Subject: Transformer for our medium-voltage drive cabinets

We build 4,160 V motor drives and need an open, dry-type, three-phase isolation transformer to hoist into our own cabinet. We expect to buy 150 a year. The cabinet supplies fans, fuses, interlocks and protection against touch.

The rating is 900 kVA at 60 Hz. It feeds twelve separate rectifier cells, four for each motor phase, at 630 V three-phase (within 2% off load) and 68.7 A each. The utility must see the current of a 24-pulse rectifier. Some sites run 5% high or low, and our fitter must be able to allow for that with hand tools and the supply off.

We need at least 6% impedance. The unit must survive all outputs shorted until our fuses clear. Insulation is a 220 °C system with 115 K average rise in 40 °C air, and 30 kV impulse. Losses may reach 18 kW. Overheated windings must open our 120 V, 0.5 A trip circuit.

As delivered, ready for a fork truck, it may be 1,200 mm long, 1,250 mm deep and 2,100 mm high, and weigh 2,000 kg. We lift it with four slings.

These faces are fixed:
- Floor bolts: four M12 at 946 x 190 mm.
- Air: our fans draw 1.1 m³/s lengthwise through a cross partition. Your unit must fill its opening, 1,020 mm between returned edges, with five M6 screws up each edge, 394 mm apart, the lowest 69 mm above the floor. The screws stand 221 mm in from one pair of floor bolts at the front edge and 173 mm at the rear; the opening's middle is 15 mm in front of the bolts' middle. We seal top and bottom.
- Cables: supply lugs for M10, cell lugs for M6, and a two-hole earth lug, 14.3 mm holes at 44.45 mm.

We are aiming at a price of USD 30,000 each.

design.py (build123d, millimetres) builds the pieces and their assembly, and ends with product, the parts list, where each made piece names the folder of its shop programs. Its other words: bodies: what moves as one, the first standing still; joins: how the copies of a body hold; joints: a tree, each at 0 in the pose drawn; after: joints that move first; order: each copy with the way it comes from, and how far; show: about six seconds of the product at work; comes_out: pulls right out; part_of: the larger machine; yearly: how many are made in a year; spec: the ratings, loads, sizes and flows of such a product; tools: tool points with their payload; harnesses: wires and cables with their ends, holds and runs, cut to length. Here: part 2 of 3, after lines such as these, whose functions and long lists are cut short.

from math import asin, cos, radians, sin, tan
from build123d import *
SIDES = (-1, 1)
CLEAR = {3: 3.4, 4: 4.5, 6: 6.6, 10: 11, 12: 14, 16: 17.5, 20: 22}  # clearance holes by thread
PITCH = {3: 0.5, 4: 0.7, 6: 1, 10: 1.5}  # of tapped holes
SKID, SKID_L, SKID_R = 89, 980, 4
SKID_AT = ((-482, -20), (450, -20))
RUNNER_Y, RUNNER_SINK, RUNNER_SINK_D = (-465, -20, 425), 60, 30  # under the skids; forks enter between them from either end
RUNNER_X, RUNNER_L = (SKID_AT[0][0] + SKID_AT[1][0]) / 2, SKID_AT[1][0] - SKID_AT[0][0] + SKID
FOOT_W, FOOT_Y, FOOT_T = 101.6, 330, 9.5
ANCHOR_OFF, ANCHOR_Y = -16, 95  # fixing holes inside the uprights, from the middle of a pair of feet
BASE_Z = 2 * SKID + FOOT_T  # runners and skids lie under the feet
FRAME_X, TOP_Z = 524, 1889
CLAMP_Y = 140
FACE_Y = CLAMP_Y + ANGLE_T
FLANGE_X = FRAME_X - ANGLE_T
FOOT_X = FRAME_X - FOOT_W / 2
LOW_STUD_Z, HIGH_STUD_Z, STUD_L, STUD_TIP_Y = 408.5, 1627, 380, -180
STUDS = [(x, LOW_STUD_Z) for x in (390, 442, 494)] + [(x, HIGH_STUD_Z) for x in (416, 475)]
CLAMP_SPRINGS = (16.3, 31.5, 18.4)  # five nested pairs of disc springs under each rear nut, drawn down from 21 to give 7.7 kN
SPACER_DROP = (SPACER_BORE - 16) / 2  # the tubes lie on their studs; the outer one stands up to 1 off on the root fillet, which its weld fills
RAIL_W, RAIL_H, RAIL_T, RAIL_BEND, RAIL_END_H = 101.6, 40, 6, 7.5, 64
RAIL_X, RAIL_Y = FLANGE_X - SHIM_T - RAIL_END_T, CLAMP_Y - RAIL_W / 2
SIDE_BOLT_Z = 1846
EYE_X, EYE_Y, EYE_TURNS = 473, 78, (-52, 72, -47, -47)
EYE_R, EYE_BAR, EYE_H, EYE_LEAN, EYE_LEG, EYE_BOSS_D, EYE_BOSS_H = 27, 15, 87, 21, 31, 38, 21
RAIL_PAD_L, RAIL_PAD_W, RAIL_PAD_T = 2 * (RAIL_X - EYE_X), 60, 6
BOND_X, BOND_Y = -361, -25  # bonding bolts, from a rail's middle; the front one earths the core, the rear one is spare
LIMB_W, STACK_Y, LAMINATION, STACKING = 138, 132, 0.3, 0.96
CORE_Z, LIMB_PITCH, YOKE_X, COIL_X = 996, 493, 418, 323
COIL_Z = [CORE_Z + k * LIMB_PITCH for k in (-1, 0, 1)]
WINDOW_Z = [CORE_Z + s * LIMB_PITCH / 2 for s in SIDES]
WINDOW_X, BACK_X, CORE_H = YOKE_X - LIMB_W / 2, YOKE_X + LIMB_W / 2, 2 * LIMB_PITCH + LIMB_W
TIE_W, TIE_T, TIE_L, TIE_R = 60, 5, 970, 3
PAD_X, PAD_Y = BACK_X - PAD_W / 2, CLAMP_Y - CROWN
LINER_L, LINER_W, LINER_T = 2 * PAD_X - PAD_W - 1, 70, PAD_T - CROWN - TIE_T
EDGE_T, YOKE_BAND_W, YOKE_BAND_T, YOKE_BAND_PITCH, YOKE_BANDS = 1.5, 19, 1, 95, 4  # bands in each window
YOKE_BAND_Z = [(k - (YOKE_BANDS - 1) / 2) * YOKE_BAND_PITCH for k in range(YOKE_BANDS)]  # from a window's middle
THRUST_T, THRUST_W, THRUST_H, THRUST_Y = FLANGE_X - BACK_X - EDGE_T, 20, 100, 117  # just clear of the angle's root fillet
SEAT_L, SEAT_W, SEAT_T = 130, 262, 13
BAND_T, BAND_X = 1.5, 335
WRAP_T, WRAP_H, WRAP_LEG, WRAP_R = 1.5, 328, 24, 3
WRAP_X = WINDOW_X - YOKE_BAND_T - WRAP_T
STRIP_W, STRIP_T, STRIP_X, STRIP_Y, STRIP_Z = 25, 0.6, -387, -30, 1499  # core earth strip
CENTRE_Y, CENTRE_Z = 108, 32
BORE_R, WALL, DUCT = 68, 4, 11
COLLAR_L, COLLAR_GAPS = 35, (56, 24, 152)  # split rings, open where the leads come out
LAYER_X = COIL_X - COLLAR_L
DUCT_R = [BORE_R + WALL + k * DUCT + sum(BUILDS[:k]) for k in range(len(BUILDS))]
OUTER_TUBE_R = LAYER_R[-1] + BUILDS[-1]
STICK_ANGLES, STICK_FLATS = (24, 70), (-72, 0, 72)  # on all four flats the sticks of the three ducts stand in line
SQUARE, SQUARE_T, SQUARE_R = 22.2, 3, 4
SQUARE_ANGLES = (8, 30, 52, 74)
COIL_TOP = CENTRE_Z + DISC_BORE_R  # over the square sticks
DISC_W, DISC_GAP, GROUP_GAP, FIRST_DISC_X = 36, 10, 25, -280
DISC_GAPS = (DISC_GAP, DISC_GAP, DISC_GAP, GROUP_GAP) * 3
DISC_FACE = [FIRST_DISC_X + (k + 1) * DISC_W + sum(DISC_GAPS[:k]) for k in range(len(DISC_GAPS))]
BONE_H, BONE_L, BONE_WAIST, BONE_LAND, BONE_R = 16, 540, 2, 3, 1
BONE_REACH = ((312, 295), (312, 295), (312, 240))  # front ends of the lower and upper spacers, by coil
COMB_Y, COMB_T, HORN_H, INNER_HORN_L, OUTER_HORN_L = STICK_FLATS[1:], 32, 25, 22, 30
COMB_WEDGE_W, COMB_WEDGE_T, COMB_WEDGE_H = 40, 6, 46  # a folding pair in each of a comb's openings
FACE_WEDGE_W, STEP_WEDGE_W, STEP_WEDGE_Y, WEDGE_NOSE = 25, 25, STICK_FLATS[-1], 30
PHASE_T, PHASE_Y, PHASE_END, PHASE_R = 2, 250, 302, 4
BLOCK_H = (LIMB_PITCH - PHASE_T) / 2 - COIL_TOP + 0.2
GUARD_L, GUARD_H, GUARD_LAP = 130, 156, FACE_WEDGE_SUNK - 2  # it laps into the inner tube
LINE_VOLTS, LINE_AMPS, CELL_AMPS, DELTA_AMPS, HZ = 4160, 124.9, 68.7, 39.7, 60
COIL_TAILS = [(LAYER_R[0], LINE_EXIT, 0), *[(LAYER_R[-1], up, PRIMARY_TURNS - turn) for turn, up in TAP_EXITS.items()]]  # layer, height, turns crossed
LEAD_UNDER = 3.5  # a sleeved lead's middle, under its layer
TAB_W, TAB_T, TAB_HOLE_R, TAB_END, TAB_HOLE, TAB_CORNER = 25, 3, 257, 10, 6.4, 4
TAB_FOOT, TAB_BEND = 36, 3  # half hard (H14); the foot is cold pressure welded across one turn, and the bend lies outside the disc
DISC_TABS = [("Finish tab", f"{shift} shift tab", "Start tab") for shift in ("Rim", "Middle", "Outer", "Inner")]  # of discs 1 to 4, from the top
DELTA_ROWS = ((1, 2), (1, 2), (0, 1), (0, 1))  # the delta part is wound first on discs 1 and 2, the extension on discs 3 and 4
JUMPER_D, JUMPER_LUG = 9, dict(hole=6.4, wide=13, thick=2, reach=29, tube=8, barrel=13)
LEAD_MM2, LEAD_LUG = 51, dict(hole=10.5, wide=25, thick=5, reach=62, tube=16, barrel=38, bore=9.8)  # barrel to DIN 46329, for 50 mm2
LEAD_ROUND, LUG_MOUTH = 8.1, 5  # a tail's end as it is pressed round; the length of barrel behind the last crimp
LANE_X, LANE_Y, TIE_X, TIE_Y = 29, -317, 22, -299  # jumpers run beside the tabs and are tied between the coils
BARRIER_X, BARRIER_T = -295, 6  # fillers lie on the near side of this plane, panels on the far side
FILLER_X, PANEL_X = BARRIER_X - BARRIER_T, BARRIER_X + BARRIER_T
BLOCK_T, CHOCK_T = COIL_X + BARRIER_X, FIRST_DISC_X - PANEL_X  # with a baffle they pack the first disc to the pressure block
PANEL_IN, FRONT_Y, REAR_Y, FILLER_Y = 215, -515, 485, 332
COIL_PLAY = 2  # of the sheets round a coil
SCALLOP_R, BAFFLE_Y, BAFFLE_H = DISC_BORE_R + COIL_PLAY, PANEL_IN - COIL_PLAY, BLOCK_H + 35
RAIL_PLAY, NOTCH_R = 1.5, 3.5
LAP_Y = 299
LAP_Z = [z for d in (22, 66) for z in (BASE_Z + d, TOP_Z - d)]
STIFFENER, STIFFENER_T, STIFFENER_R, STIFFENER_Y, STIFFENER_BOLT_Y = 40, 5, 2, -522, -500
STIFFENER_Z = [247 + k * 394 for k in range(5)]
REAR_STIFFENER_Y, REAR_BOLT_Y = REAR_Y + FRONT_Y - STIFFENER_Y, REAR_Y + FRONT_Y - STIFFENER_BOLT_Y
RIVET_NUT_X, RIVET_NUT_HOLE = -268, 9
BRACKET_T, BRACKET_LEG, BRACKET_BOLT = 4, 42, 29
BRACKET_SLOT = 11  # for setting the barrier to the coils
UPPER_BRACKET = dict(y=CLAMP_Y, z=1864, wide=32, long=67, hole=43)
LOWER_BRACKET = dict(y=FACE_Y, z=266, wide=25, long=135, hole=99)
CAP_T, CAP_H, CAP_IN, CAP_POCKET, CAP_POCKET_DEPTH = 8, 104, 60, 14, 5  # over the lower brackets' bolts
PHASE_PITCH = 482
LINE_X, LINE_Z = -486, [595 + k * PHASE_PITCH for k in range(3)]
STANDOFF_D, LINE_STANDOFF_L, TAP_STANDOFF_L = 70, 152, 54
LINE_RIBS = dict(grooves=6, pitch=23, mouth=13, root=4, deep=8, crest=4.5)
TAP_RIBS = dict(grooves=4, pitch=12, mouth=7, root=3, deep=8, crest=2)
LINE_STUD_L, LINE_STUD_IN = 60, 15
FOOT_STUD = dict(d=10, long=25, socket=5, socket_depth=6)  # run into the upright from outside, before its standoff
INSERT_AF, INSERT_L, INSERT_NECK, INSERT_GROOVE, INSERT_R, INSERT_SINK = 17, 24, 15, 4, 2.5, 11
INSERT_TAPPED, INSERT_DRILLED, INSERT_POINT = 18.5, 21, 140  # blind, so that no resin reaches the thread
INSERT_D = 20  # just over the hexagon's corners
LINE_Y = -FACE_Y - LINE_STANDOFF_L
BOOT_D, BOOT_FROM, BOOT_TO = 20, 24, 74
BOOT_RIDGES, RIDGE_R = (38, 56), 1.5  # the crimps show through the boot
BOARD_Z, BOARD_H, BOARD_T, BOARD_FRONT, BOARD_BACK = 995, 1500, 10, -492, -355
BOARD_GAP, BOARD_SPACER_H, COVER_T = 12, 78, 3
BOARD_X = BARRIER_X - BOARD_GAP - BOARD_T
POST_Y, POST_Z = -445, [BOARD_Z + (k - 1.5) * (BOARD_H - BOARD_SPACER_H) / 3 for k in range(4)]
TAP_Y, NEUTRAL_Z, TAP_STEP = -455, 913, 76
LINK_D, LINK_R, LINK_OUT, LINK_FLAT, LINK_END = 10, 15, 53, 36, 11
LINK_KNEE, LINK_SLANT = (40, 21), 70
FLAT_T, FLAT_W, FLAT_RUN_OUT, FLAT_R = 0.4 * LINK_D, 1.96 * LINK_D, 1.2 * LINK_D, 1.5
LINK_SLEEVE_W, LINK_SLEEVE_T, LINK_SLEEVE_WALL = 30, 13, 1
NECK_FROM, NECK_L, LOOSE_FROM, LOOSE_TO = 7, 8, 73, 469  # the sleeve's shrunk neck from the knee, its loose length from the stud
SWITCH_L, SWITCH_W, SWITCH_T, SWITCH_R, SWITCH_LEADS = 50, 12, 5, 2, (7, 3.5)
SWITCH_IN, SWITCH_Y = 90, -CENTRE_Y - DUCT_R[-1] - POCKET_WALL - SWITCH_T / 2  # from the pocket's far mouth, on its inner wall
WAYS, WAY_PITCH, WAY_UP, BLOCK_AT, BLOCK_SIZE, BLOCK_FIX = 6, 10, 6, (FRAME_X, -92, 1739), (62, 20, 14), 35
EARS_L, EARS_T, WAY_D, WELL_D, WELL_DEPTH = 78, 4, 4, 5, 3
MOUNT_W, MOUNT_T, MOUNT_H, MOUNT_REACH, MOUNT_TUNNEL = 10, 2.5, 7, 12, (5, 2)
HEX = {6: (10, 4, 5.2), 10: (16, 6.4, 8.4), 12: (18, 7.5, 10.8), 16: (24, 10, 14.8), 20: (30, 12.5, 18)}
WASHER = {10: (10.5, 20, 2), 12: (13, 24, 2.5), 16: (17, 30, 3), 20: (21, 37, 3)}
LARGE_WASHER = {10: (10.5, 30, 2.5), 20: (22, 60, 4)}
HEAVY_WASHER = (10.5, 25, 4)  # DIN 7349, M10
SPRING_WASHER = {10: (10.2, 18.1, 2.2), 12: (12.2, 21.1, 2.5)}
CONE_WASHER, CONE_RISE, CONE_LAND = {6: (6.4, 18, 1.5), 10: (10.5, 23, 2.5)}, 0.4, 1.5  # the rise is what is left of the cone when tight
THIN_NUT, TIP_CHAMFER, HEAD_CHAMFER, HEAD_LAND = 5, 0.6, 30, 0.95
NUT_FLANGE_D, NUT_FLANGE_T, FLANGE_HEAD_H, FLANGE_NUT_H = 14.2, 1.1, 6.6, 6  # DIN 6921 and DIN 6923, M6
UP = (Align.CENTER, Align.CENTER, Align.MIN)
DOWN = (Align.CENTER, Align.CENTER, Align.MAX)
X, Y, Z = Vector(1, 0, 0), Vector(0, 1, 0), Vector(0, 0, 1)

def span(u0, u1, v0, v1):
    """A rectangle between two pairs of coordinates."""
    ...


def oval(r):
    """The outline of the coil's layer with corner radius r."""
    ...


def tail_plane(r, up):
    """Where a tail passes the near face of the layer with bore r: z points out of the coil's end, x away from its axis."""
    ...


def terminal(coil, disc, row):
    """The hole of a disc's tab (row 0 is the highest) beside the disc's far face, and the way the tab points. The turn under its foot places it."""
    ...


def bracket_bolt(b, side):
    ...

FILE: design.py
def panel(side, edge, bolt_y):
    with BuildPart() as p:
        with BuildSketch(Plane.YZ):
            add(span(side * PANEL_IN, edge, BASE_Z - CORE_Z, TOP_Z - CORE_Z))
            with GridLocations(1, LIMB_PITCH, 1, 3):
                add(oval(SCALLOP_R), mode=Mode.SUBTRACT)
            with Locations([(side * LAP_Y, z - CORE_Z) for z in LAP_Z]):
                Circle(CLEAR[6] / 2, mode=Mode.SUBTRACT)
            with Locations([(bolt_y, z - CORE_Z) for z in STIFFENER_Z]):
                Circle(CLEAR[6] / 2, mode=Mode.SUBTRACT)
            if side < 0:
                with Locations([(POST_Y, z - CORE_Z) for z in POST_Z]):
                    Circle(CLEAR[10] / 2, mode=Mode.SUBTRACT)
        extrude(amount=BARRIER_T)
    return p.part


def make_front_panel():
    return panel(-1, FRONT_Y, STIFFENER_BOLT_Y)


def make_rear_panel():
    return panel(1, REAR_Y, REAR_BOLT_Y)


def filler(z0, z1, b, on_top):
    """It is notched for the combs' horns, and at the top for the rails."""
    holes = [(s * LAP_Y, z) for s in SIDES for z in LAP_Z if z0 < z < z1] + [bracket_bolt(b, s) for s in SIDES]
    with BuildPart() as p:
        with BuildSketch(Plane.YZ):
            add(span(-FILLER_Y, FILLER_Y, 0, z1 - z0))
            with Locations([(y, z - z0) for y, z in holes]):
                Circle(CLEAR[6] / 2, mode=Mode.SUBTRACT)
            with Locations([(y, 0 if on_top else z1 - z0) for y in COMB_Y]):
                RectangleRounded(COMB_T + 2 * COIL_PLAY, 2 * HORN_H, NOTCH_R, mode=Mode.SUBTRACT)
            if on_top:
                with Locations([(s * RAIL_Y, z1 - z0) for s in SIDES]):
                    RectangleRounded(RAIL_W + 2 * RAIL_PLAY, 2 * (RAIL_H + RAIL_PLAY), NOTCH_R, mode=Mode.SUBTRACT)
        extrude(amount=BARRIER_T)
    return p.part


def make_top_filler():
    return filler(COIL_Z[2] + COIL_TOP + COIL_PLAY, TOP_Z, UPPER_BRACKET, True)


def make_bottom_filler():
    return filler(BASE_Z, COIL_Z[0] - COIL_TOP - COIL_PLAY, LOWER_BRACKET, False)


def make_stiffener():
    """The angle along the barrier's front or rear edge, to which the cabinet's partition is screwed."""
    with BuildPart() as p:
        with BuildSketch() as s:
            add(span(0, STIFFENER, 0, STIFFENER_T))
            add(span(0, STIFFENER_T, 0, STIFFENER))
            fillet(s.vertices().sort_by_distance((STIFFENER_T, STIFFENER_T, 0))[0], STIFFENER_R)
            fillet(s.vertices().sort_by_distance((0, 0, 0))[0], STIFFENER_T + STIFFENER_R)
        extrude(amount=TOP_Z - BASE_Z)
        for plane, u, d in ((Plane.XZ, RIVET_NUT_X - PANEL_X, RIVET_NUT_HOLE), (Plane.YZ, STIFFENER_BOLT_Y - STIFFENER_Y, CLEAR[6])):
            with BuildSketch(plane):
                with Locations([(u, z - BASE_Z) for z in STIFFENER_Z]):
                    Circle(d / 2)
            extrude(amount=STIFFENER_T, both=True, mode=Mode.SUBTRACT)
    return p.part


def bracket(b):
    """The long leg lies on the frame, along -x; the short leg holds a filler."""
    with BuildPart() as p:
        with BuildSketch() as s:
            add(span(-b["long"], 0, -BRACKET_T, 0))
            add(span(-BRACKET_T, 0, -BRACKET_LEG, 0))
            fillet(s.vertices().sort_by_distance((-BRACKET_T, -BRACKET_T, 0))[0], BRACKET_T)
            fillet(s.vertices().sort_by_distance((0, 0, 0))[0], 2 * BRACKET_T)
        extrude(amount=b["wide"] / 2, both=True)
        for plane, u in ((Plane.XZ, -b["hole"]), (Plane.YZ, -BRACKET_BOLT)):
            with BuildSketch(plane):
                with Locations((u, 0)):
                    SlotOverall(BRACKET_SLOT, CLEAR[6])
            extrude(amount=BRACKET_T, both=True, mode=Mode.SUBTRACT)
    return p.part


def make_upper_bracket():
    return bracket(UPPER_BRACKET)


def make_lower_bracket():
    return bracket(LOWER_BRACKET)


def make_bolt_cap():
    """Cemented to the bottom filler, it seals a lower bracket's bolt hole toward the first disc."""
    with BuildPart() as p:
        with BuildSketch(Plane.YZ):
            add(span(-CAP_IN, BAFFLE_Y - bracket_bolt(LOWER_BRACKET, 1)[0], -CAP_H / 2, CAP_H / 2))
        extrude(amount=CAP_T)
        with Locations(Plane.ZY):
            Hole(CAP_POCKET / 2, CAP_POCKET_DEPTH)
    return p.part


# ---------------------------------------------------------------- primary terminals and taps

def insert_body():
    """A hexagon against turning, with a groove against pulling out. The buried end is rounded against partial discharge."""
    with BuildPart() as p:
        with BuildSketch():
            RegularPolygon(INSERT_AF / 2, 6, major_radius=False)
        extrude(amount=INSERT_L)
        with BuildSketch(Plane.XZ) as turned:
            add(span(0, INSERT_D / 2, 0, INSERT_L))
            fillet(turned.vertices().sort_by_distance((INSERT_D / 2, INSERT_L, 0))[0], INSERT_R)
            add(span(INSERT_NECK / 2, INSERT_D / 2, (INSERT_L - INSERT_GROOVE) / 2, (INSERT_L + INSERT_GROOVE) / 2), mode=Mode.SUBTRACT)
        revolve(axis=Axis.Z, mode=Mode.INTERSECT)
    return p.part


def make_insert():
    r = (10 - PITCH[10]) / 2
    with BuildPart() as p:
        add(insert_body())
        with Locations(Rot(180, 0, 0)):
            CounterSinkHole(10 / 2, INSERT_SINK / 2, INSERT_TAPPED, counter_sink_angle=90)  # tapped M10
            Hole(r, INSERT_DRILLED)
        with Locations((0, 0, INSERT_DRILLED)):
            Cone(r, 0, r / tan(radians(INSERT_POINT / 2)), align=UP, mode=Mode.SUBTRACT)
    return p.part


def insert_places(long):
    return Pos(), Pos(0, 0, long) * Rot(180, 0, 0)


def standoff(long, grooves, pitch, mouth, root, deep, crest):
    r = STANDOFF_D / 2
    with BuildPart() as p:
        with BuildSketch(Plane.XZ) as s:
            add(span(0, r, 0, long))
            with Locations((r, long / 2)):
                with GridLocations(1, pitch, 1, grooves):
                    Polygon((0, -mouth / 2), (0, mouth / 2), (-deep, root / 2), (-deep, -root / 2), align=None, mode=Mode.SUBTRACT)
            roots, crests = s.vertices().group_by(Axis.X)[1:]
            fillet(crests, crest)
            fillet(s.vertices().filter_by_position(Axis.X, r - deep - 0.1, r - deep + 0.1), root / 2)
        revolve(axis=Axis.Z)
        with Locations(*insert_places(long)):
            add(insert_body(), mode=Mode.SUBTRACT)
    return p.part


def make_line_standoff():
    return standoff(LINE_STANDOFF_L, **LINE_RIBS)


def make_tap_standoff():
    return standoff(TAP_STANDOFF_L, **TAP_RIBS)


def make_tap_board():
    with BuildPart() as p:
        with BuildSketch(Plane.YZ):
            add(span(BOARD_FRONT - POST_Y, BOARD_BACK - POST_Y, -BOARD_H / 2, BOARD_H / 2))
            with Locations([(0, z - BOARD_Z) for z in POST_Z] + [(TAP_Y - POST_Y, z - BOARD_Z) for _, z in TAPS]):
                Circle(CLEAR[10] / 2, mode=Mode.SUBTRACT)
        extrude(amount=BOARD_T)
    return p.part


def make_board_spacer():
    with BuildPart() as p:
        with BuildSketch(Plane.YZ):
            Rectangle(2 * (POST_Y - BOARD_FRONT), BOARD_SPACER_H)
            Circle(CLEAR[10] / 2, mode=Mode.SUBTRACT)
        extrude(amount=BOARD_GAP)
    return p.part


def make_tap_cover():
    with BuildPart() as p:
        with BuildSketch(Plane.YZ):
            add(span(FRONT_Y - POST_Y, BOARD_BACK - POST_Y, -BOARD_H / 2, BOARD_H / 2))
            with Locations([(0, z - BOARD_Z) for z in POST_Z]):
                Circle(CLEAR[10] / 2, mode=Mode.SUBTRACT)
        extrude(amount=COVER_T)
    return p.part


def link_corners():
    """The link's centre line as (y, z), from the middle phase's stud to an outer phase's."""
    return [(0, 0), (-LINK_KNEE[0], LINK_KNEE[1]), (-LINK_OUT, LINK_SLANT), (-LINK_OUT, PHASE_PITCH), (0, PHASE_PITCH)]


def make_neutral_link():
    """A copper rod with both ends hammered flat and pierced."""
    corners = [Vector(0, y, z) for y, z in link_corners()]
    ends = [Plane(a, X, (b - a).normalized()) for a, b in (corners[:2], corners[:-3:-1])]
    flat_to = LINK_FLAT - LINK_END
    round_from = flat_to + FLAT_RUN_OUT
    with BuildPart() as p:
        with BuildLine() as path:
            FilletPolyline(ends[0].offset(round_from).origin, *corners[1:-1], ends[1].offset(round_from).origin, radius=LINK_R)
        with BuildSketch(ends[0].offset(round_from)):
            Circle(LINK_D / 2)
        sweep(path=path.line)
        for end in ends:
            with BuildSketch(end.offset(flat_to)):
                RectangleRounded(FLAT_T, FLAT_W, FLAT_R)
            with BuildSketch(end.offset(round_from)):
                RectangleRounded(LINK_D - 0.2, LINK_D - 0.2, LINK_D / 2 - 0.15)
            loft()
            with BuildSketch(end.offset(flat_to)):
                RectangleRounded(FLAT_T, FLAT_W, FLAT_R)
            extrude(amount=-LINK_FLAT)
        with BuildSketch(Plane.YZ):
            with Locations((0, 0), (0, PHASE_PITCH)):
                Circle(CLEAR[10] / 2)
        extrude(amount=LINK_D, both=True, mode=Mode.SUBTRACT)
    return p.part


def make_link_sleeve():
    """Lay-flat heat-shrink tube, shrunk onto the link at its inner end."""
    knee, slant = (Vector(0, y, z) for y, z in link_corners()[1:3])
    neck = Plane(knee, X, (slant - knee).normalized()).offset(NECK_FROM)
    flat = Plane((0, slant.Y, LOOSE_FROM), X, Z)
    with BuildPart() as p:
        for wall, mode in ((0, Mode.ADD), (LINK_SLEEVE_WALL, Mode.SUBTRACT)):
            d, t = LINK_D + 0.04 + 2 * (LINK_SLEEVE_WALL - wall), LINK_SLEEVE_T - 2 * wall
            with BuildSketch(neck) as grip:
                RectangleRounded(d, d, d / 2 - 0.02)
            extrude(amount=NECK_L, mode=mode)
            with BuildSketch(neck.offset(NECK_L)):
                add(grip.sketch_local)
            with BuildSketch(flat) as loose:
                RectangleRounded(LINK_SLEEVE_W - 2 * wall, t, t / 2 - 0.5)
            loft(mode=mode)
            extrude(loose.sketch, amount=LOOSE_TO - LOOSE_FROM, mode=mode)
    return p.part


# ---------------------------------------------------------------- bought parts

def hexagon(af, high):
    """A head or nut blank with its top corners taken off."""
    with BuildPart() as p:
        with BuildSketch():
            RegularPolygon(af / 2, 6, major_radius=False)
        extrude(amount=high)
        Cone(HEAD_LAND * af / 2 + high / tan(radians(HEAD_CHAMFER)), HEAD_LAND * af / 2, high, align=UP, mode=Mode.INTERSECT)
    return p.part


def make_rod(d, long):
    with BuildPart() as p:
        Cylinder(d / 2, long, align=DOWN)
        chamfer(p.edges().filter_by(GeomType.CIRCLE).sort_by(Axis.Z)[0], TIP_CHAMFER)
    return p.part


def make_set_screw(d, long, socket, socket_depth):
    with BuildPart() as p:
        add(make_rod(d, long))
        with BuildSketch():
            RegularPolygon(socket / 2, 6, major_radius=False)
        extrude(amount=-socket_depth, mode=Mode.SUBTRACT)
    return p.part


def make_bolt(d, long, head=None):
    with BuildPart() as p:
        add(hexagon(*head or HEX[d][:2]))
        add(make_rod(d, long))
    return p.part


def make_nut(d, high=None):
    with BuildPart() as p:
        add(hexagon(HEX[d][0], high or HEX[d][2]))
        Hole(d / 2)
    return p.part


def flanged(high):
    with BuildPart() as p:
        add(hexagon(HEX[6][0], high))
        Cylinder(NUT_FLANGE_D / 2, NUT_FLANGE_T, align=UP)
    return p.part


def make_flange_bolt(long):
    with BuildPart() as p:
        add(flanged(FLANGE_HEAD_H))
        add(make_rod(6, long))
    return p.part


def make_flange_nut():
    with BuildPart() as p:
        add(flanged(FLANGE_NUT_H))
        Hole(6 / 2)
    return p.part


def make_pan_screw(d, long, head, high, slot=0):
    with BuildPart() as p:
        Cylinder(head / 2, high, align=UP)
        fillet(p.edges().sort_by(Axis.Z)[-1], 0.6 * high)
        add(make_rod(d, long))
        if slot:
            with Locations((0, 0, high)):
                Box(slot, head, 0.4 * high, align=DOWN, mode=Mode.SUBTRACT)
    return p.part


def make_rivet_nut(head, head_t, long, neck, neck_l, bulge, bulge_t):
    """As set: the neck has folded into a bulge behind the stiffener."""
    with BuildPart() as p:
        Cylinder(head / 2, head_t, align=UP)
        Cylinder(RIVET_NUT_HOLE / 2, long, align=DOWN)
        with Locations((0, 0, -STIFFENER_T)):
            Cylinder(bulge / 2, bulge_t, align=DOWN)
        with Locations((0, 0, head_t)):
            CounterBoreHole(6 / 2, neck / 2, head_t + neck_l)
    return p.part


def make_eye_nut():
    centre, lean = EYE_H - EYE_R - EYE_BAR / 2, radians(EYE_LEAN)
    with BuildPart() as p:
        with BuildLine(Plane.XZ) as path:
            bow = ThreePointArc((EYE_R * cos(lean), centre - EYE_R * sin(lean)), (0, centre + EYE_R), (-EYE_R * cos(lean), centre - EYE_R * sin(lean)))
            legs = [Line(bow @ k, bow @ k + (bow % k) * s * EYE_LEG) for k, s in ((0, -1), (1, 1))]
        with BuildSketch(Plane(legs[0] @ 1, z_dir=legs[0] % 1)):
            Circle(EYE_BAR / 2)
        sweep(path=path.wire())
        Cone(EYE_BOSS_D / 2 + 2, EYE_BOSS_D / 2, EYE_BOSS_H, align=UP)
        Cylinder(20 / 2, centre, align=UP, mode=Mode.SUBTRACT)
    return p.part


def make_conical_washer(bore, outside, thick):
    """As tightened: its rim stands on z = 0."""
    a, b = bore / 2, outside / 2
    with BuildPart() as p:
        with BuildSketch(Plane.XZ):
            Polygon((a, CONE_RISE), (b - CONE_LAND, 0), (b, 0), (b, thick), (a + CONE_LAND, thick + CONE_RISE), (a, thick + CONE_RISE), align=None)
        revolve(axis=Axis.Z)
    return p.part


def make_lug(hole, wide, thick, reach, tube, barrel, bore=0):
    """A compression lug, crimped solid on its conductor: the palm lies on z = 0 and the wire leaves along +x. A lead lug's bore stays open at the mouth."""
    throat = 0.7 * wide
    with BuildPart() as p:
        with BuildSketch():
            Circle(wide / 2)
            add(span(0, throat, -wide / 2, wide / 2))
            Circle(hole / 2, mode=Mode.SUBTRACT)
        extrude(amount=thick)
        with BuildSketch(Plane.YZ.offset(throat)):
            RectangleRounded(wide, thick, 0.2 * thick, align=(Align.CENTER, Align.MIN))
        with BuildSketch(Plane.YZ.offset(reach - barrel)) as mouth:
            RectangleRounded(tube, tube, tube / 2 - 0.5, align=(Align.CENTER, Align.MIN))
        loft()
        extrude(mouth.sketch, amount=barrel)
        if bore:
            with BuildSketch(Plane((reach, 0, tube / 2), Y, X)):
                Circle(bore / 2)
                Circle(LEAD_ROUND / 2, mode=Mode.SUBTRACT)
            extrude(amount=-LUG_MOUTH, mode=Mode.SUBTRACT)
    return p.part


def make_lug_boot():
    tube = LEAD_LUG["tube"]
    axis = Plane((0, 0, tube / 2), Y, X)
    with BuildPart() as p:
        with BuildSketch(axis.offset(BOOT_FROM)):
            Circle(BOOT_D / 2)
            RectangleRounded(tube, tube, tube / 2 - 0.5, mode=Mode.SUBTRACT)
        extrude(amount=BOOT_TO - BOOT_FROM)
        with Locations([axis.offset(x) for x in BOOT_RIDGES]):
            Torus(BOOT_D / 2, RIDGE_R)
    return p.part


def make_tie_mount():
    """The screw goes through the origin; the wires lie along x, on the bridge."""
    with BuildPart() as p:
        with BuildSketch():
            Circle(MOUNT_W / 2)
            add(span(0, MOUNT_REACH, -MOUNT_W / 2, MOUNT_W / 2))
        extrude(amount=MOUNT_T)
        Hole(CLEAR[4] / 2)
        with Locations((MOUNT_REACH, 0, 0)):
            Box(MOUNT_W, MOUNT_W, MOUNT_H, align=UP)
        with Locations((MOUNT_REACH, 0, MOUNT_T)):
            Box(MOUNT_TUNNEL[0], MOUNT_W, MOUNT_TUNNEL[1], align=UP, mode=Mode.SUBTRACT)
    return p.part


def make_thermal_switch():
    """With its pair of leads as far as the pocket's mouth, which is the origin."""
    with BuildPart() as p:
        with BuildSketch(Plane.YZ.offset(-SWITCH_IN)):
            RectangleRounded(SWITCH_T, SWITCH_W, SWITCH_R)
        extrude(amount=-SWITCH_L)
        with BuildSketch(Plane.YZ):
            SlotOverall(*SWITCH_LEADS, rotation=90)
        extrude(amount=-SWITCH_IN)
    return p.part


def make_terminal_block():
    long, wide, high = BLOCK_SIZE
    with BuildPart() as p:
        Box(long, wide, high, align=UP)
        Box(EARS_L, wide, EARS_T, align=UP)
        with GridLocations(2 * BLOCK_FIX, 1, 2, 1):
            Hole(CLEAR[3] / 2)
        with Locations((0, 0, high)):
            with GridLocations(WAY_PITCH, wide / 2, WAYS, 2):
                Hole(WELL_D / 2, WELL_DEPTH)  # wells of the clamp screws
        with BuildSketch(Plane.XZ):
            with Locations((0, WAY_UP)):
                with GridLocations(WAY_PITCH, 1, WAYS, 1):
                    Circle(WAY_D / 2)
        extrude(amount=wide / 2, both=True, mode=Mode.SUBTRACT)
    return p.part


# ---------------------------------------------------------------- places

AT = {}  # piece: the places of its copies
PLAIN, SPRING, NUT, THIN = ("Washer M10", WASHER[10][2]), ("Spring washer M10", SPRING_WASHER[10][2]), ("Nut M10", HEX[10][2]), ("Thin nut M10", THIN_NUT)
LARGE, HEAVY, CONICAL = ("Large washer M10", LARGE_WASHER[10][2]), ("Heavy washer M10", HEAVY_WASHER[2]), ("Conical washer M10", CONE_WASHER[10][2] + CONE_RISE)


def put(name, *places):
    """Adds copies of a piece, and gives their names."""
    have = AT.setdefault(name, [])
    have.extend(places)
    return [f"{name}-{k + 1}" for k in range(len(have) - len(places), len(have))]


def seat(point, axis, along=None):
    """A place with its z along axis."""
    return Plane(Vector(point), along or (Y if abs(axis.X) > 0.5 else X), axis).location


def at_end(end, x, z):
    """A place at the near (-1) or far (1) end, with its x pointing away from the coils."""
    return seat((end * x, 0, z), Z, end * X)


def pile(point, axis, *layers):
    """Threads (piece, thickness) or (piece, thickness, its x) onto one axis, from point onward."""
    names, point = [], Vector(point)
    for name, thick, *along in layers:
        names += put(name, seat(point, axis, *along))
        point += axis * thick
    return names


def round_coil(z, r, angles, sides=()):
    """Places on the layer of radius r, with their z pointing outward: on the long flats, in the corners, and on the front (-1) and rear (1) flat."""
    spots = [(y, s * CENTRE_Z, s * Z) for s in SIDES for y in STICK_FLATS]
    spots += [(a * CENTRE_Y, b * CENTRE_Z, Vector(0, a * cos(radians(t)), b * sin(radians(t)))) for a in SIDES for b in SIDES for t in angles]
    spots += [(s * CENTRE_Y, 0, s * Y) for s in sides]
    return [seat(Vector(0, y, z + up) + out * r, out) for y, up, out in spots]


def folding_pair(name, x0, x1, y, z, side):
    """Two like wedges that fill the gap from x0 to x1. The second is driven, from the front (-1) or the rear (1)."""
    return put(name, seat((x0, y, z), -side * Z, X), seat((x1, y, z), -side * Z, -X))


JOINS = []


def join(kind, firsts, seconds):
    JOINS.extend([a, b, kind] for a in firsts for b in seconds)


def step(names, way=None, travel=60, **more):
    return {"put": list(names), **({"from": list(way), "travel": travel} if way else {}), **more}


def steps(piles, way, travel=60):
    """One step for each layer of several like piles."""
    return [step(layer, way, travel) for layer in zip(*piles)]


def group(name, inner, way, travel):
    return [{"group": name, "steps": inner}, step(["@" + name], way, travel)]


# The sticks and the switch pocket between the primary's layers are laid in as it is wound; the order slides them in afterwards
# The discs are wound tight on sticks and combs. Under the tabs they lie on steel bars, on which the joints are dressed; the front sticks replace these.
# Each tab is cold welded to a bared spot of the strip and taped as that runs onto the coil; the order puts the tabs into the wound disc
COILS = []
for c, z in enumerate(COIL_Z):
    here = Pos(0, 0, z)
    bore, primary, outer = (put(name, here) for name in ("Inner tube", "Primary winding", "Outer tube"))
    beds = [round_coil(z, r, STICK_ANGLES, SIDES) for r in DUCT_R]
    pocket = put("Switch pocket", beds[-1].pop(-2))  # between the two hottest layers, on turns that are about 500 V from the star point
    ducts = [put("Duct stick", *bed) for bed in beds]
    join("glue", ducts[0], bore)
    join("glue", sum(ducts, []) + pocket + outer, primary)
    roots = [(primary[0], Z * z + tail_plane(r, up).from_local_coords((-LEAD_UNDER, 0, 0))) for r, up, _ in COIL_TAILS]
    build = [step(bore), step(ducts[0], X, 2 * COIL_X + 10), step(primary, in_place="wound"), step(ducts[1] + ducts[2] + pocket, X, 2 * COIL_X + 10)]
    for e in SIDES:
        collars = [put(f"{name} collar", Pos(e * (COIL_X - COLLAR_L / 2), 0, z))[0] for name in ("Inner", "Middle", "Outer")]
        for name, bed in zip(collars, ducts):
            join("glue", [name], primary + bed[:2 * len(STICK_FLATS)])
        build.append(step(collars, e * X))
    free_side = (c - 1) * Z
    squares = [put("Coil comb" if Plane(bed).z_dir == free_side and round(bed.position.Y) in COMB_Y else "Square stick", bed)[0]
               for bed in round_coil(z, OUTER_TUBE_R + WALL, SQUARE_ANGLES)]
    combs, fronts = [name for name in squares if name.startswith("Coil comb")], squares[2 * len(STICK_FLATS):][:2 * len(SQUARE_ANGLES)]
    join("glue", squares, outer)
    build += [step(outer, in_place="wound"), step([name for name in squares if name not in combs + fronts], X, 2 * COIL_X + 10)]
    if combs:
        build.append(step(combs, free_side, 80))
    discs, tabs, spacers = [], {}, []
    for d, x in enumerate(DISC_FACE):
        disc, sleeves = put(f"Secondary disc {d % 4 + 1}{'ABC'[c]}", Pos(x - DISC_W / 2, 0, z)), []
        join("glue", disc, (squares[1], squares[4]))
        for row, name in enumerate(DISC_TABS[d % 4]):
            hole, out = terminal(c, d, row)
            (tabs[d, row],), sleeve = put(name, seat(hole, X, out)), put(f"{name} sleeve", seat(hole, X, out))
            join("weld", [tabs[d, row]], disc)
            join("glue", [tabs[d, row]] + disc, sleeve)
            sleeves += sleeve
        build += [step(disc, in_place="wound"), step([tabs[d, row] for row in range(3)], X, COIL_X - x + TAB_FOOT + 10), step(sleeves, in_place="wound")]
        discs += disc
    for d, (x, gap) in enumerate(zip(DISC_FACE[:-1], DISC_GAPS)):
        name = "Group spacer" if gap == GROUP_GAP else "Disc spacer"
        pair = put(name, *[Pos(x + gap / 2, -reach, z + s * (COIL_TOP + BONE_H / 2)) for s, reach in zip(SIDES, BONE_REACH[c])])
        join("glue", pair, discs[d:d + 2])
        spacers += pair
    build += [step(fronts, X, 2 * COIL_X + 10), step(spacers, Y, 2 * (CENTRE_Y + TAB_HOLE_R))]
    for comb, y, s in zip(combs, COMB_Y, SIDES):
        for x, lift, pressed in ((DISC_FACE[-1], SQUARE + COMB_WEDGE_H / 2, discs[-1:]), (COIL_X, -COMB_WEDGE_H / 2, collars)):
            laid, driven = folding_pair("Comb wedge", x, x + 2 * COMB_WEDGE_T, y, z + free_side.Z * (CENTRE_Z + OUTER_TUBE_R + WALL + lift), s)
            join("glue", [laid], pressed)
            join("glue", [driven], [laid, comb])
            build += [step([name], path=[[0, s * COMB_WEDGE_W, 0], [80, 0, 0]]) for name in (laid, driven)]
    COILS.append(dict(steps=build, bore=bore, roots=roots, squares=squares, tabs=tabs, pocket=pocket))

# Core. The far yoke is clamped and the limbs are banded; then the coils are slid on and wedged, and the near yoke is closed.
# A yoke is laced into the limbs sheet by sheet; the order puts it on whole
# Coil wedges, collars, thrust blocks, seats and the blocks between the coils are sanded or shimmed to drive in tight; they fill their gaps exactly
limbs = [put(name, Pos(0, 0, z))[0] for name, z in zip(("Bottom limb", "Centre limb", "Top limb"), COIL_Z)]
yokes = dict(zip(SIDES, put("Yoke", *[at_end(e, YOKE_X, CORE_Z) for e in SIDES])))
banding, packers, pressers = {}, {}, {}
for e in SIDES:
    pads = put("Clamp pad", *[seat((e * PAD_X, s * STACK_Y, CORE_Z), s * Y) for s in SIDES])
    edge = put("Edge sheet", Pos(e * (BACK_X + EDGE_T / 2), 0, CORE_Z))
    thrusts = put("Thrust block", *[Pos(e * (FLANGE_X - THRUST_T / 2), s * THRUST_Y, z) for s in SIDES for z in COIL_Z])
    yoke_bands = put("Yoke band", *[at_end(e, YOKE_X, z + up) for z in WINDOW_Z for up in YOKE_BAND_Z])
    wraps = put("Yoke wrap", *[at_end(e, WRAP_X, z) for z in WINDOW_Z])
    packers[e] = put("Yoke packer", *[seat((e * WRAP_X, 0, z), -e * Z, -e * X) for z in WINDOW_Z])
    pressers[e] = put("Pressure block", *[seat((e * COIL_X, 0, z), -e * Z, e * X) for z in WINDOW_Z])
    join("glue", pads + edge + yoke_bands, [yokes[e]])
    join("glue", thrusts, edge)
    for w, (wrap, packer, presser) in enumerate(zip(wraps, packers[e], pressers[e])):
        join("glue", [wrap], yoke_bands[w * YOKE_BANDS:(w + 1) * YOKE_BANDS])
        join("glue", [packer], [wrap, presser])
    banding[e] = [step(pads, e * X, 200), step(edge, e * X), step(yoke_bands, in_place="wound"), step(thrusts, e * X),
                  step(wraps, path=[[-e * (WRAP_LEG - 1), 0, 0], [0, 500, 0]])]

# Clamps. Pegs, foot and the rear clamps' spacers are MIG welded to the bare upright in a jig, before it is painted.
# The nuts are run down until the disc springs stand at their drawn height, set again after baking, and then given thread locker.
UPRIGHTS, clamping = {}, {}
for e, end in zip(SIDES, ("Near", "Far")):
    core_seat = put("Core seat", Pos(e * STUDS[1][0], 0, CORE_Z - (CORE_H + SEAT_T) / 2))
    join("glue", core_seat, limbs[:1])
    clamping[e] = [step(core_seat, -Z, 260)]
    for s, side in zip(SIDES, ("front", "rear")):
        UPRIGHTS[e, s] = put(f"{end} {side} upright", Pos(e * FRAME_X, s * FACE_Y, BASE_Z))
        inside = put("Tie peg", *[Pos(e * PAD_X, s * (CLAMP_Y - TIE_T / 2), z) for z in COIL_Z])
        if s > 0:
            inside += put("Stud spacer", *[seat((e * x, CLAMP_Y, z - SPACER_DROP), -Y) for x, z in STUDS])
        foot = put("Foot", seat((e * FOOT_X, 0, BASE_Z - FOOT_T / 2), s * Z))
        join("weld", inside + foot, UPRIGHTS[e, s])
        clamping[e] += group(f"{end.lower()} {side} clamp", [step(UPRIGHTS[e, s]), step(inside, -s * Y, 120), step(foot, -Z)], s * Y, 500)
    clamping[e] += [step(put("Clamp stud", *[seat((e * x, STUD_TIP_Y + STUD_L, z), Y) for x, z in STUDS]), Y, STUD_L)]
    for s in SIDES:
        springs = [("Clamp spring", CLAMP_SPRINGS[2])] * (s > 0)
        clamping[e] += steps([pile((e * x, s * FACE_Y, z), s * Y, *springs, ("Washer M16", WASHER[16][2]), ("Nut M16", 0)) for x, z in STUDS], s * Y)

ORDER = [step([yokes[1]]), step(limbs, -X, 200), *banding[1]]
for s in SIDES:
    liners = put("Tie liner", *[Pos(0, s * (STACK_Y + LINER_T / 2), z) for z in COIL_Z])
    ties = put("Tie plate", *[seat((0, s * (STACK_Y + LINER_T), z), s * Y) for z in COIL_Z])
    for limb, liner, tie in zip(limbs, liners, ties):
        join("glue", [liner], [limb, tie])
    ORDER += [step(liners, s * Y), step(ties, s * Y)]
limb_bands = put("Limb band", *[Pos(0, 0, z) for z in COIL_Z])
ORDER += [*clamping[1], step(limb_bands, in_place="wound"), step(packers[1], Y, 400), step(pressers[1], -X, 900)]
for c, (z, coil) in enumerate(zip(COIL_Z, COILS)):
    faces = put("Face wedge", *[seat((0, s * (PAD_Y + BAND_T), z), s * Y) for s in SIDES])
    corners = put("Step wedge", *[seat((0, a * STEP_WEDGE_Y, z + b * (LIMB_W / 2 + BAND_T)), b * Z) for a in SIDES for b in SIDES])
    join("glue", faces + corners, coil["bore"])
    join("glue", faces + corners + [limbs[c]], [limb_bands[c]])
    ORDER += [*group(f"coil {c + 1}", coil["steps"], -X, 900), step(faces + corners, -X, 900)]
disc_wedges = []
for w, z in enumerate(WINDOW_Z):
    sheet = put("Phase sheet", Pos(0, 0, z))
    between, closers = [step(sheet)], []
    for s in SIDES:
        face = z + s * PHASE_T / 2
        saddle = folding_pair("Saddle block", DISC_FACE[-1], COIL_X, 0, face + s * BLOCK_H / 2, 1)
        chock = put("Disc chock", Pos(PANEL_X + CHOCK_T / 2, 0, face + s * BLOCK_H / 2))
        end_block, baffle = put("End block", seat((-COIL_X, 0, face), s * Z)), put("Air baffle", seat((BARRIER_X, 0, face), s * Z))
        join("glue", saddle + chock + end_block, sheet + [COILS[w + (s > 0)]["squares"][1 if s > 0 else 4]])
        join("glue", baffle, end_block)
        join("glue", saddle[:1], saddle[1:])
        between += [step(saddle[:1] + chock, s * Z)]
        disc_wedges += saddle[1:]
        closers += group(baffle[0].lower(), [step(end_block), step(baffle, X)], -X, 250)
    ORDER += group(f"phase barrier {w + 1}", between, Y, 700) + closers
# Once the tie plates hold both clamps, the packers are driven to press the primaries, and then the saddle blocks to press the discs, to about 3 kN a flat.
# When the coils have been dried for the dip, the saddle blocks are slackened, and both are driven again in that order, as are the combs' wedges.
ORDER += [step([yokes[-1]], -X, 200), *banding[-1], *clamping[-1], step(pressers[-1], Y, 400), step(packers[-1], Y, 400), step(disc_wedges, Y, 400)]

# Top rails with their MIG welded ends, pads and bonding bolts. The lifting eyes are set with thread locker.
BONDS = {s: Vector(BOND_X, s * RAIL_Y + BOND_Y, TOP_Z) for s in SIDES}

for s, name in zip(SIDES, ("Front top rail", "Rear top rail")):
    rail = put(name, Pos(0, s * RAIL_Y, TOP_Z))
    ends = put("Rail end", *[seat((e * RAIL_X, s * RAIL_Y, TOP_Z), Z, e * X) for e in SIDES])
    doublers = put("Rail pad", *[seat((e * EYE_X, s * RAIL_Y, TOP_Z - RAIL_T), Z, s * X) for e in SIDES])
    bond = put("Bonding bolt", seat(BONDS[s] - Z * RAIL_T, -Z))
    join("weld", ends + doublers + bond, rail)
    eyes = [pile((e * EYE_X, s * EYE_Y, TOP_Z), Z, ("Large washer M20", LARGE_WASHER[20][2]), ("Eye nut", 0, X.rotate(Axis.Z, turn)))
            for e, turn in zip(SIDES, EYE_TURNS[s > 0::2])]
    bolts = put("Lifting bolt", *[seat((e * EYE_X, s * EYE_Y, TOP_Z - RAIL_T - RAIL_PAD_T), -Z) for e in SIDES])
    ORDER += group(name.lower(), [step(rail), step(doublers + bond, -Z, 80), step(ends, Z, 80), step(bolts, -Z, 120), *steps(eyes, Z)], Z, 200)
    ORDER += [step(put("Rail shim", *[seat((e * FLANGE_X, s * RAIL_Y, TOP_Z), -e * X, -e * Y) for e in SIDES]), Z, 80)]
    for e in SIDES:
        ORDER += steps([pile((e * FRAME_X, s * RAIL_Y, SIDE_BOLT_Z), e * X, ("Washer M20", WASHER[20][2]), ("Bolt M20", 0))], e * X)
        ORDER += [step(put("Nut M20", seat((e * RAIL_X, s * RAIL_Y, SIDE_BOLT_Z), -e * X)), path=[[-e * 30, 0, 0], [0, -s * RAIL_Y, -50], [e * 120, 0, 0]])]

# The earth strip is pushed in between two sheets before the near clamp's last turn, and lies under the front bonding bolt's nut
ORDER += [step(put("Core earth strip", Pos(STRIP_X, STRIP_Y, STRIP_Z)), Z, 100)]
ORDER += steps([pile(BONDS[s] + Z * STRIP_T * (s < 0), Z, PLAIN, SPRING, NUT) for s in SIDES], Z)

# Transport pallet: runners screwed under two skids, and the feet screwed to these after the varnish is baked
skids = [put(name, Pos(x, y, 1.5 * SKID))[0] for name, (x, y) in zip(("Near skid", "Far skid"), SKID_AT)]
runners = put("Runner", *[Pos(RUNNER_X, y, SKID / 2) for y in RUNNER_Y])
runner_screws = [pile((x, y, RUNNER_SINK), -Z, ("Washer M12", WASHER[12][2]), ("Coach screw", 0)) for x, _ in SKID_AT for y in RUNNER_Y]
ORDER += group("pallet", [step(skids), step(runners, -Z), *steps(runner_screws, -Z, 100)], -Z, 200)
for e in SIDES:
    for s in SIDES:
        for name, lift in zip(pile((e * FOOT_X + ANCHOR_OFF, s * ANCHOR_Y, BASE_Z), Z, ("Washer M12", WASHER[12][2]), ("Coach screw", 0)), (20, 90)):
            ORDER += [step([name], path=[[0, 0, lift], [0, -s * ANCHOR_Y, 0], [e * 120, 0, 0]])]

# Barrier sheets. The top filler passes under the rails beside the coil's end.
ORDER += [step(put("Top filler", Pos(FILLER_X, 0, COIL_Z[2] + COIL_TOP + COIL_PLAY)), path=[[-52, 0, 0], [0, 0, -45], [0, 700, 0]]),
          step(put("Bottom filler", Pos(FILLER_X, 0, BASE_Z)), path=[[-24, 0, 0], [0, 700, 0]]),
          step(put("Rear panel", Pos(BARRIER_X, 0, CORE_Z)), Y, 150), step(put("Front panel", Pos(BARRIER_X, 0, CORE_Z)), -Y, 200)]


def barrier_bolts(spots, x0, x1, bolt="Barrier bolt"):
    """M6 bolts with their heads at x0 and their nuts at x1."""
    way = X if x1 > x0 else -X
    return [step(put(bolt, *[seat((x0, y, z), -way) for y, z in spots]), -way, 30),
            step(put("Barrier nut", *[seat((x1, y, z), way) for y, z in spots]), way, 20)]


# Brackets from the frame to the fillers. The lower pair's bolts lie beside a live disc, so they are nylon, and their heads are capped.
BRACKET_X = FILLER_X - BRACKET_T
for name, b, bolting in (("Upper bracket", UPPER_BRACKET, (BRACKET_X, BARRIER_X)), ("Lower bracket", LOWER_BRACKET, (BARRIER_X, BRACKET_X, "Nylon bolt"))):
    for s in SIDES:
        ORDER += [step(put(name, seat((FILLER_X, s * b["y"], b["z"]), -s * Z)), s * Y, 400),
                  step(put("Bracket bolt", seat((FILLER_X - b["hole"], s * (b["y"] + BRACKET_T), b["z"]), s * Y)), s * Y)]
    ORDER += barrier_bolts([bracket_bolt(b, s) for s in SIDES], *bolting)
caps = put("Bolt cap", *[seat((BARRIER_X, *bracket_bolt(LOWER_BRACKET, s)), s * Z) for s in SIDES])
join("glue", caps, ["Bottom filler-1"])
ORDER += [step(caps, path=[[CAP_POCKET_DEPTH, 0, 0], [0, 0, -CAP_H]])]
ORDER += barrier_bolts([(s * LAP_Y, z) for s in SIDES for z in LAP_Z], FILLER_X, PANEL_X)

# Tap board: three studs a phase, each locked to the board by a nut. A second heavy washer brings the bottom phase's lugs out to its link.
TAPS = [(c, NEUTRAL_Z + (c - 1) * PHASE_PITCH + k * TAP_STEP) for c in range(3) for k in range(3)]
board = [step(put("Tap board", Pos(BOARD_X, POST_Y, BOARD_Z)))]
board += steps([pile((BOARD_X + BOARD_T, TAP_Y, z), X, PLAIN, ("Tap bolt", 0)) for _, z in TAPS], X)
board += steps([pile((BOARD_X, TAP_Y, z), -X, LARGE, SPRING, THIN, HEAVY) for _, z in TAPS], -X)
PALM_X = BOARD_X - LARGE[1] - SPRING[1] - THIN[1] - HEAVY[1]
board += steps([pile((PALM_X, TAP_Y, z), -X, HEAVY) for c, z in TAPS if c == 0], -X)
board_spacers = put("Board spacer", *[Pos(BOARD_X + BOARD_T, POST_Y, z) for z in POST_Z])
ORDER += [step(board_spacers, -X), *group("tap board", board, -X, 100)]
ORDER += steps([pile((PANEL_X, POST_Y, z), X, LARGE, PLAIN, SPRING, ("Bolt M10", 0)) for z in POST_Z], X)


def cast_standoff(name, foot, axis, long):
    """A standoff cast round its two inserts, and screwed on along axis."""
    body = put(name, seat(foot, axis))
    inserts = put("Insert", seat(foot, axis), seat(Vector(foot) + axis * long, -axis))
    join("overmould", body, inserts)
    return group(body[0].lower(), [step(inserts), step(body, in_place="poured")], axis, 60)


for z in POST_Z:
    ORDER += cast_standoff("Tap standoff", (BOARD_X, POST_Y, z), -X, TAP_STANDOFF_L)
for s, face, back, y, bolt_y in ((-1, PANEL_X, BARRIER_X, STIFFENER_Y, STIFFENER_BOLT_Y), (1, BARRIER_X, PANEL_X, REAR_STIFFENER_Y, REAR_BOLT_Y)):
    stiffener = put("Stiffener", seat((face, y, BASE_Z), Z, -s * X))
    rivet_nuts = put("Rivet nut", *[seat((face - s * (RIVET_NUT_X - PANEL_X), y, z), s * Y) for z in STIFFENER_Z])
    join("crimp", rivet_nuts, stiffener)
    ORDER += [step(stiffener, -s * X), *barrier_bolts([(bolt_y, z) for z in STIFFENER_Z], *sorted((back, face - s * STIFFENER_T))), step(rivet_nuts, s * Y)]

# Line terminals, stud M10. Both studs of a standoff are set with thread locker.
guards = put("Lead guard", *[Pos(GUARD_LAP - COIL_X - GUARD_L / 2, -FACE_Y - WRAP_T / 2, z) for z in COIL_Z])
join("glue", guards, UPRIGHTS[-1, -1])
ORDER += [step(guards, -X, 220), step(put("Standoff stud", *[seat((LINE_X, -CLAMP_Y - FOOT_STUD["long"], z), -Y) for z in LINE_Z]), -Y)]
for z in LINE_Z:
    ORDER += cast_standoff("Line standoff", (LINE_X, -FACE_Y, z), -Y, LINE_STANDOFF_L)
ORDER += [step(put("Line stud", *[seat((LINE_X, LINE_Y + LINE_STUD_IN, z), Y) for z in LINE_Z]), -Y)]
ORDER += steps([pile((LINE_X, LINE_Y, z), -Y, NUT, HEAVY) for z in LINE_Z], -Y)


def lug_end(name, size, place, on, by, **more):
    """Puts a lug, and gives the harness end at its barrel's mouth."""
    plane = Plane(place)
    return {"on": on, "drawn": put(name, place)[0], "by": by, "at": list(plane.from_local_coords((size["reach"], 0, size["tube"] / 2))),
            "out": list(plane.x_dir), "row": list(plane.z_dir), **more}


def dressed(*via, **more):
    return {"via": [via[0], 0, *[list(v) for v in via[1:-1]], via[-1]], "dressed": True, **more}


def lead(name, net, lug, primary, start, *points):
    """A tail of the primary runs on without a splice, in a silicone and glass sleeve from the winding's face to its lug."""
    return {"name": name, "after": lug["drawn"], "ends": {"coil": {"on": primary, "by": "lead", "at": list(start), "out": [-1, 0, 0]}, "lug": lug},
            "runs": [dressed("coil", *[start + p if isinstance(p, Vector) else p for p in points], "lug")],
            "wires": [[net, "coil.1", "lug.1", f"{LEAD_MM2} mm2 aluminium white silicone 5000 V", LINE_AMPS]]}


# Supplies and cables
#   4160 V, 124.9 A from the drive's input section to the line studs, and by the windings' own tails to the first turns;
#     tails from turns 156, 148 and 164 to the tap board, where the two links make the star point.
#   630 V, 68.7 A from each column of discs to its cell, at the three tabs without a lug; 10 mm2 jumpers, 39.7 A, close the delta.
#   120 V, 0.5 A from the drive's trip input through the three thermal switches in series; AWG16, the least for open control wiring on a machine.
#   The fuses of all three supplies are the drive's
#   Outside the coil a tail's two strands lie one on the other, 6.6 x 8 and 9.6 over their corners, in a round sleeve.
#     Their bared ends are pressed round in a die, fill 68% of the lug's bore, and take two hexagon crimps
#   Each lead lug lies between two heavy washers, under a conical washer: 20 N m gives 10 kN, and 25 MPa on its palm.
#   Lugs and boots are crimped and shrunk on in the open, before they are bolted; the order lays each cable after them
HARNESSES = []
for c, z in enumerate(LINE_Z):
    palm = Vector(LINE_X, LINE_Y - NUT[1] - HEAVY[1], z)
    lug = lug_end("Lead lug", LEAD_LUG, seat(palm, -Y, -Z), f"Line stud-{c + 1}", "ring M10", mm2=LEAD_MM2)
    boot = put("Lug boot", seat(palm, -Y, -Z))
    join("glue", boot, [lug["drawn"]])
    ORDER += group(f"line lug {c + 1}", [step([lug["drawn"]]), step(boot, -Z)], -Y, 60)
    ORDER += steps([pile(palm - Y * LEAD_LUG["thick"], -Y, HEAVY, CONICAL, NUT)], -Y)
    HARNESSES.append(lead(f"Line lead H{3 - c}", f"H{3 - c}", lug, *COILS[c]["roots"][0],
                          Vector(LINE_X + LAYER_X + 19, 0, -25), (LINE_X, lug["at"][1], z - BOOT_TO - 48)))
tap_nuts = []
for k, (c, z) in enumerate(TAPS):
    palm = Vector(PALM_X - HEAVY[1] * (c == 0), TAP_Y, z)
    lug = lug_end("Lead lug", LEAD_LUG, seat(palm, -X, Y), f"Tap bolt-{k + 1}", "ring M10", mm2=LEAD_MM2)
    ORDER += [step([lug["drawn"]], -X)]
    links = (k % 3 == 0) * (2 if c == 1 else 1)
    tap_nuts.append(pile(palm - X * (LEAD_LUG["thick"] + links * FLAT_T), -X, HEAVY, CONICAL, NUT))
    HARNESSES.append(lead(f"Tap lead H{3 - c} {k % 3 + 1}", f"H{3 - c} tap {k % 3 + 1}", lug, *COILS[c]["roots"][1 + k % 3],
                          Vector(-COLLAR_L - 38, 0, 0), (lug["at"][0] - 4, BOARD_BACK + 45, z), (lug["at"][0], BOARD_BACK - 25, z)))
LINK_X = PALM_X - LEAD_LUG["thick"] - FLAT_T / 2
for k in range(2):
    place = Pos(LINK_X - k * FLAT_T, TAP_Y, NEUTRAL_Z) * Rot(0, 180 * k, 0)
    link, sleeve = put("Neutral link", place), put("Link sleeve", place)
    join("glue", sleeve, link)  # its neck is shrunk on
    ORDER += group(f"link {k + 1}", [step(link), step(sleeve, in_place="threaded")], -X, 60)
ORDER += steps(tap_nuts, -X)


def smooth(points):
    """Cuts the corners of a line twice, and leaves its two ends off."""
    for _ in range(2):
        points = [points[0], *[p for a, b in zip(points, points[1:]) for p in (a * 0.75 + b * 0.25, a * 0.25 + b * 0.75)][1:-1], points[-1]]
    return points[1:-1]


def led(first, last, *points):
    """A run of cable between two ends or ties, cut to the length of its way."""
    way = [points[0], *smooth(points), points[-1]]
    return [first, round(sum((b - a).length for a, b in zip(way, way[1:]))) + 1, *[list(p) for p in way[1:-1]], last]


def jumpers(d):
    """Three jumpers close one column of discs into a delta. The tab that is left on each disc feeds the cell."""
    upper, lower = DELTA_ROWS[d % 4]
    x, cell = DISC_FACE[d] + TAB_BEND, "ABC"[d // 4] + str(d % 4 + 1)
    # end: coil, row, the tie that its cable runs to, and its place in the lane
    plan = {"top upper": (2, upper, 1, 0), "top lower": (2, lower, 1, 1), "middle upper": (1, upper, 1, 1),
            "middle lower": (1, lower, 0, 1), "bottom upper": (0, upper, 0, 1), "bottom lower": (0, lower, 0, 0)}
    ends, holds, runs, tie = {}, {}, [], {}
    for w, z in enumerate(WINDOW_Z):
        midway = (terminal(w + 1, d, lower)[0].Z + terminal(w, d, upper)[0].Z) / 2
        for s in SIDES:
            tie[w, s] = f"tie {w + 1} {'top' if s > 0 else 'foot'}"
            holds[tie[w, s]] = {"at": [x - TIE_X, TIE_Y, z + max(-26, min(26, midway - z)) + 6 * s], "along": [0, 0, -1]}
        runs.append({"via": [tie[w, 1], 12, tie[w, -1]], "cover": "white ties"})
    for name, (c, row, w, outer) in plan.items():
        hole, _ = terminal(c, d, row)
        s = 1 if c > w else -1
        goal = Vector(holds[tie[w, s]]["at"])
        far = abs(hole.Z - goal.Z)
        aim = Vector(x, LANE_Y - 12 * outer, hole.Z - s * 110) if far > 190 else Vector(x, TIE_Y - 4, goal.Z + s * far / 4)
        ends[name] = lug_end("Jumper lug", JUMPER_LUG, seat(hole, -X, (aim - hole).normalized()), COILS[c]["tabs"][d, row], "ring M6")
        mouth, out = Vector(ends[name]["at"]), Vector(ends[name]["out"])
        crest = [Vector(x - LANE_X, aim.Y, COIL_Z[c] - s * 70)] if far > 340 else []
        lane = [aim - X * LANE_X, *crest, goal + Vector(TIE_X - LANE_X, -6 - 6 * outer, s * 55)] if far > 190 else [goal + Z * s * far / 5]
        runs.append(led(name, tie[w, s], mouth, mouth + out * min(25, far / 5), *lane, goal))
    top, foot = Vector(holds[tie[1, -1]]["at"]), Vector(holds[tie[0, 1]]["at"])
    over = [Vector(x - LANE_X, LANE_Y, CORE_Z + s * 90) for s in (1, -1)]
    runs.append(led(tie[1, -1], tie[0, 1], top, top - Z * 40, *over, foot + Z * 40, foot))
    pairs = (("top lower", "middle upper"), ("middle lower", "bottom upper"), ("bottom lower", "top upper"))
    return {"name": f"Delta {cell}", "ends": ends, "holds": holds, "runs": runs,
            "cables": [{"kind": "1x10 black silicone 5000 V cable", "d": JUMPER_D, "from": a, "to": b,
                        "cores": [[f"{cell} corner {k + 1}", "1", "1", "black", DELTA_AMPS]]} for k, (a, b) in enumerate(pairs)]}


# Secondary terminals, stud M6: the head and its conical washer behind the tab, lug and nut in front
for d in range(len(DISC_FACE)):
    delta = jumpers(d)
    with_lug = {end["on"] for end in delta["ends"].values()}
    spots = [(terminal(c, d, row)[0], COILS[c]["tabs"][d, row] in with_lug) for c in range(3) for row in range(3)]
    washers, bolts = zip(*[pile(hole + X * TAB_T, X, ("Conical washer", CONE_WASHER[6][2] + CONE_RISE), ("Tab bolt", 0)) for hole, _ in spots])
    nuts = put("Tab nut", *[seat(hole - X * JUMPER_LUG["thick"] * lugged, -X) for hole, lugged in spots])
    lugs = [end["drawn"] for end in delta["ends"].values()]
    ORDER += [step(names, path=[[move, 0, 0], [0, -120, 0]]) for names, move in ((washers, 3), (bolts, 27), (lugs, -23), (nuts, -23))]
    HARNESSES.append({**delta, "after": lugs[0]})
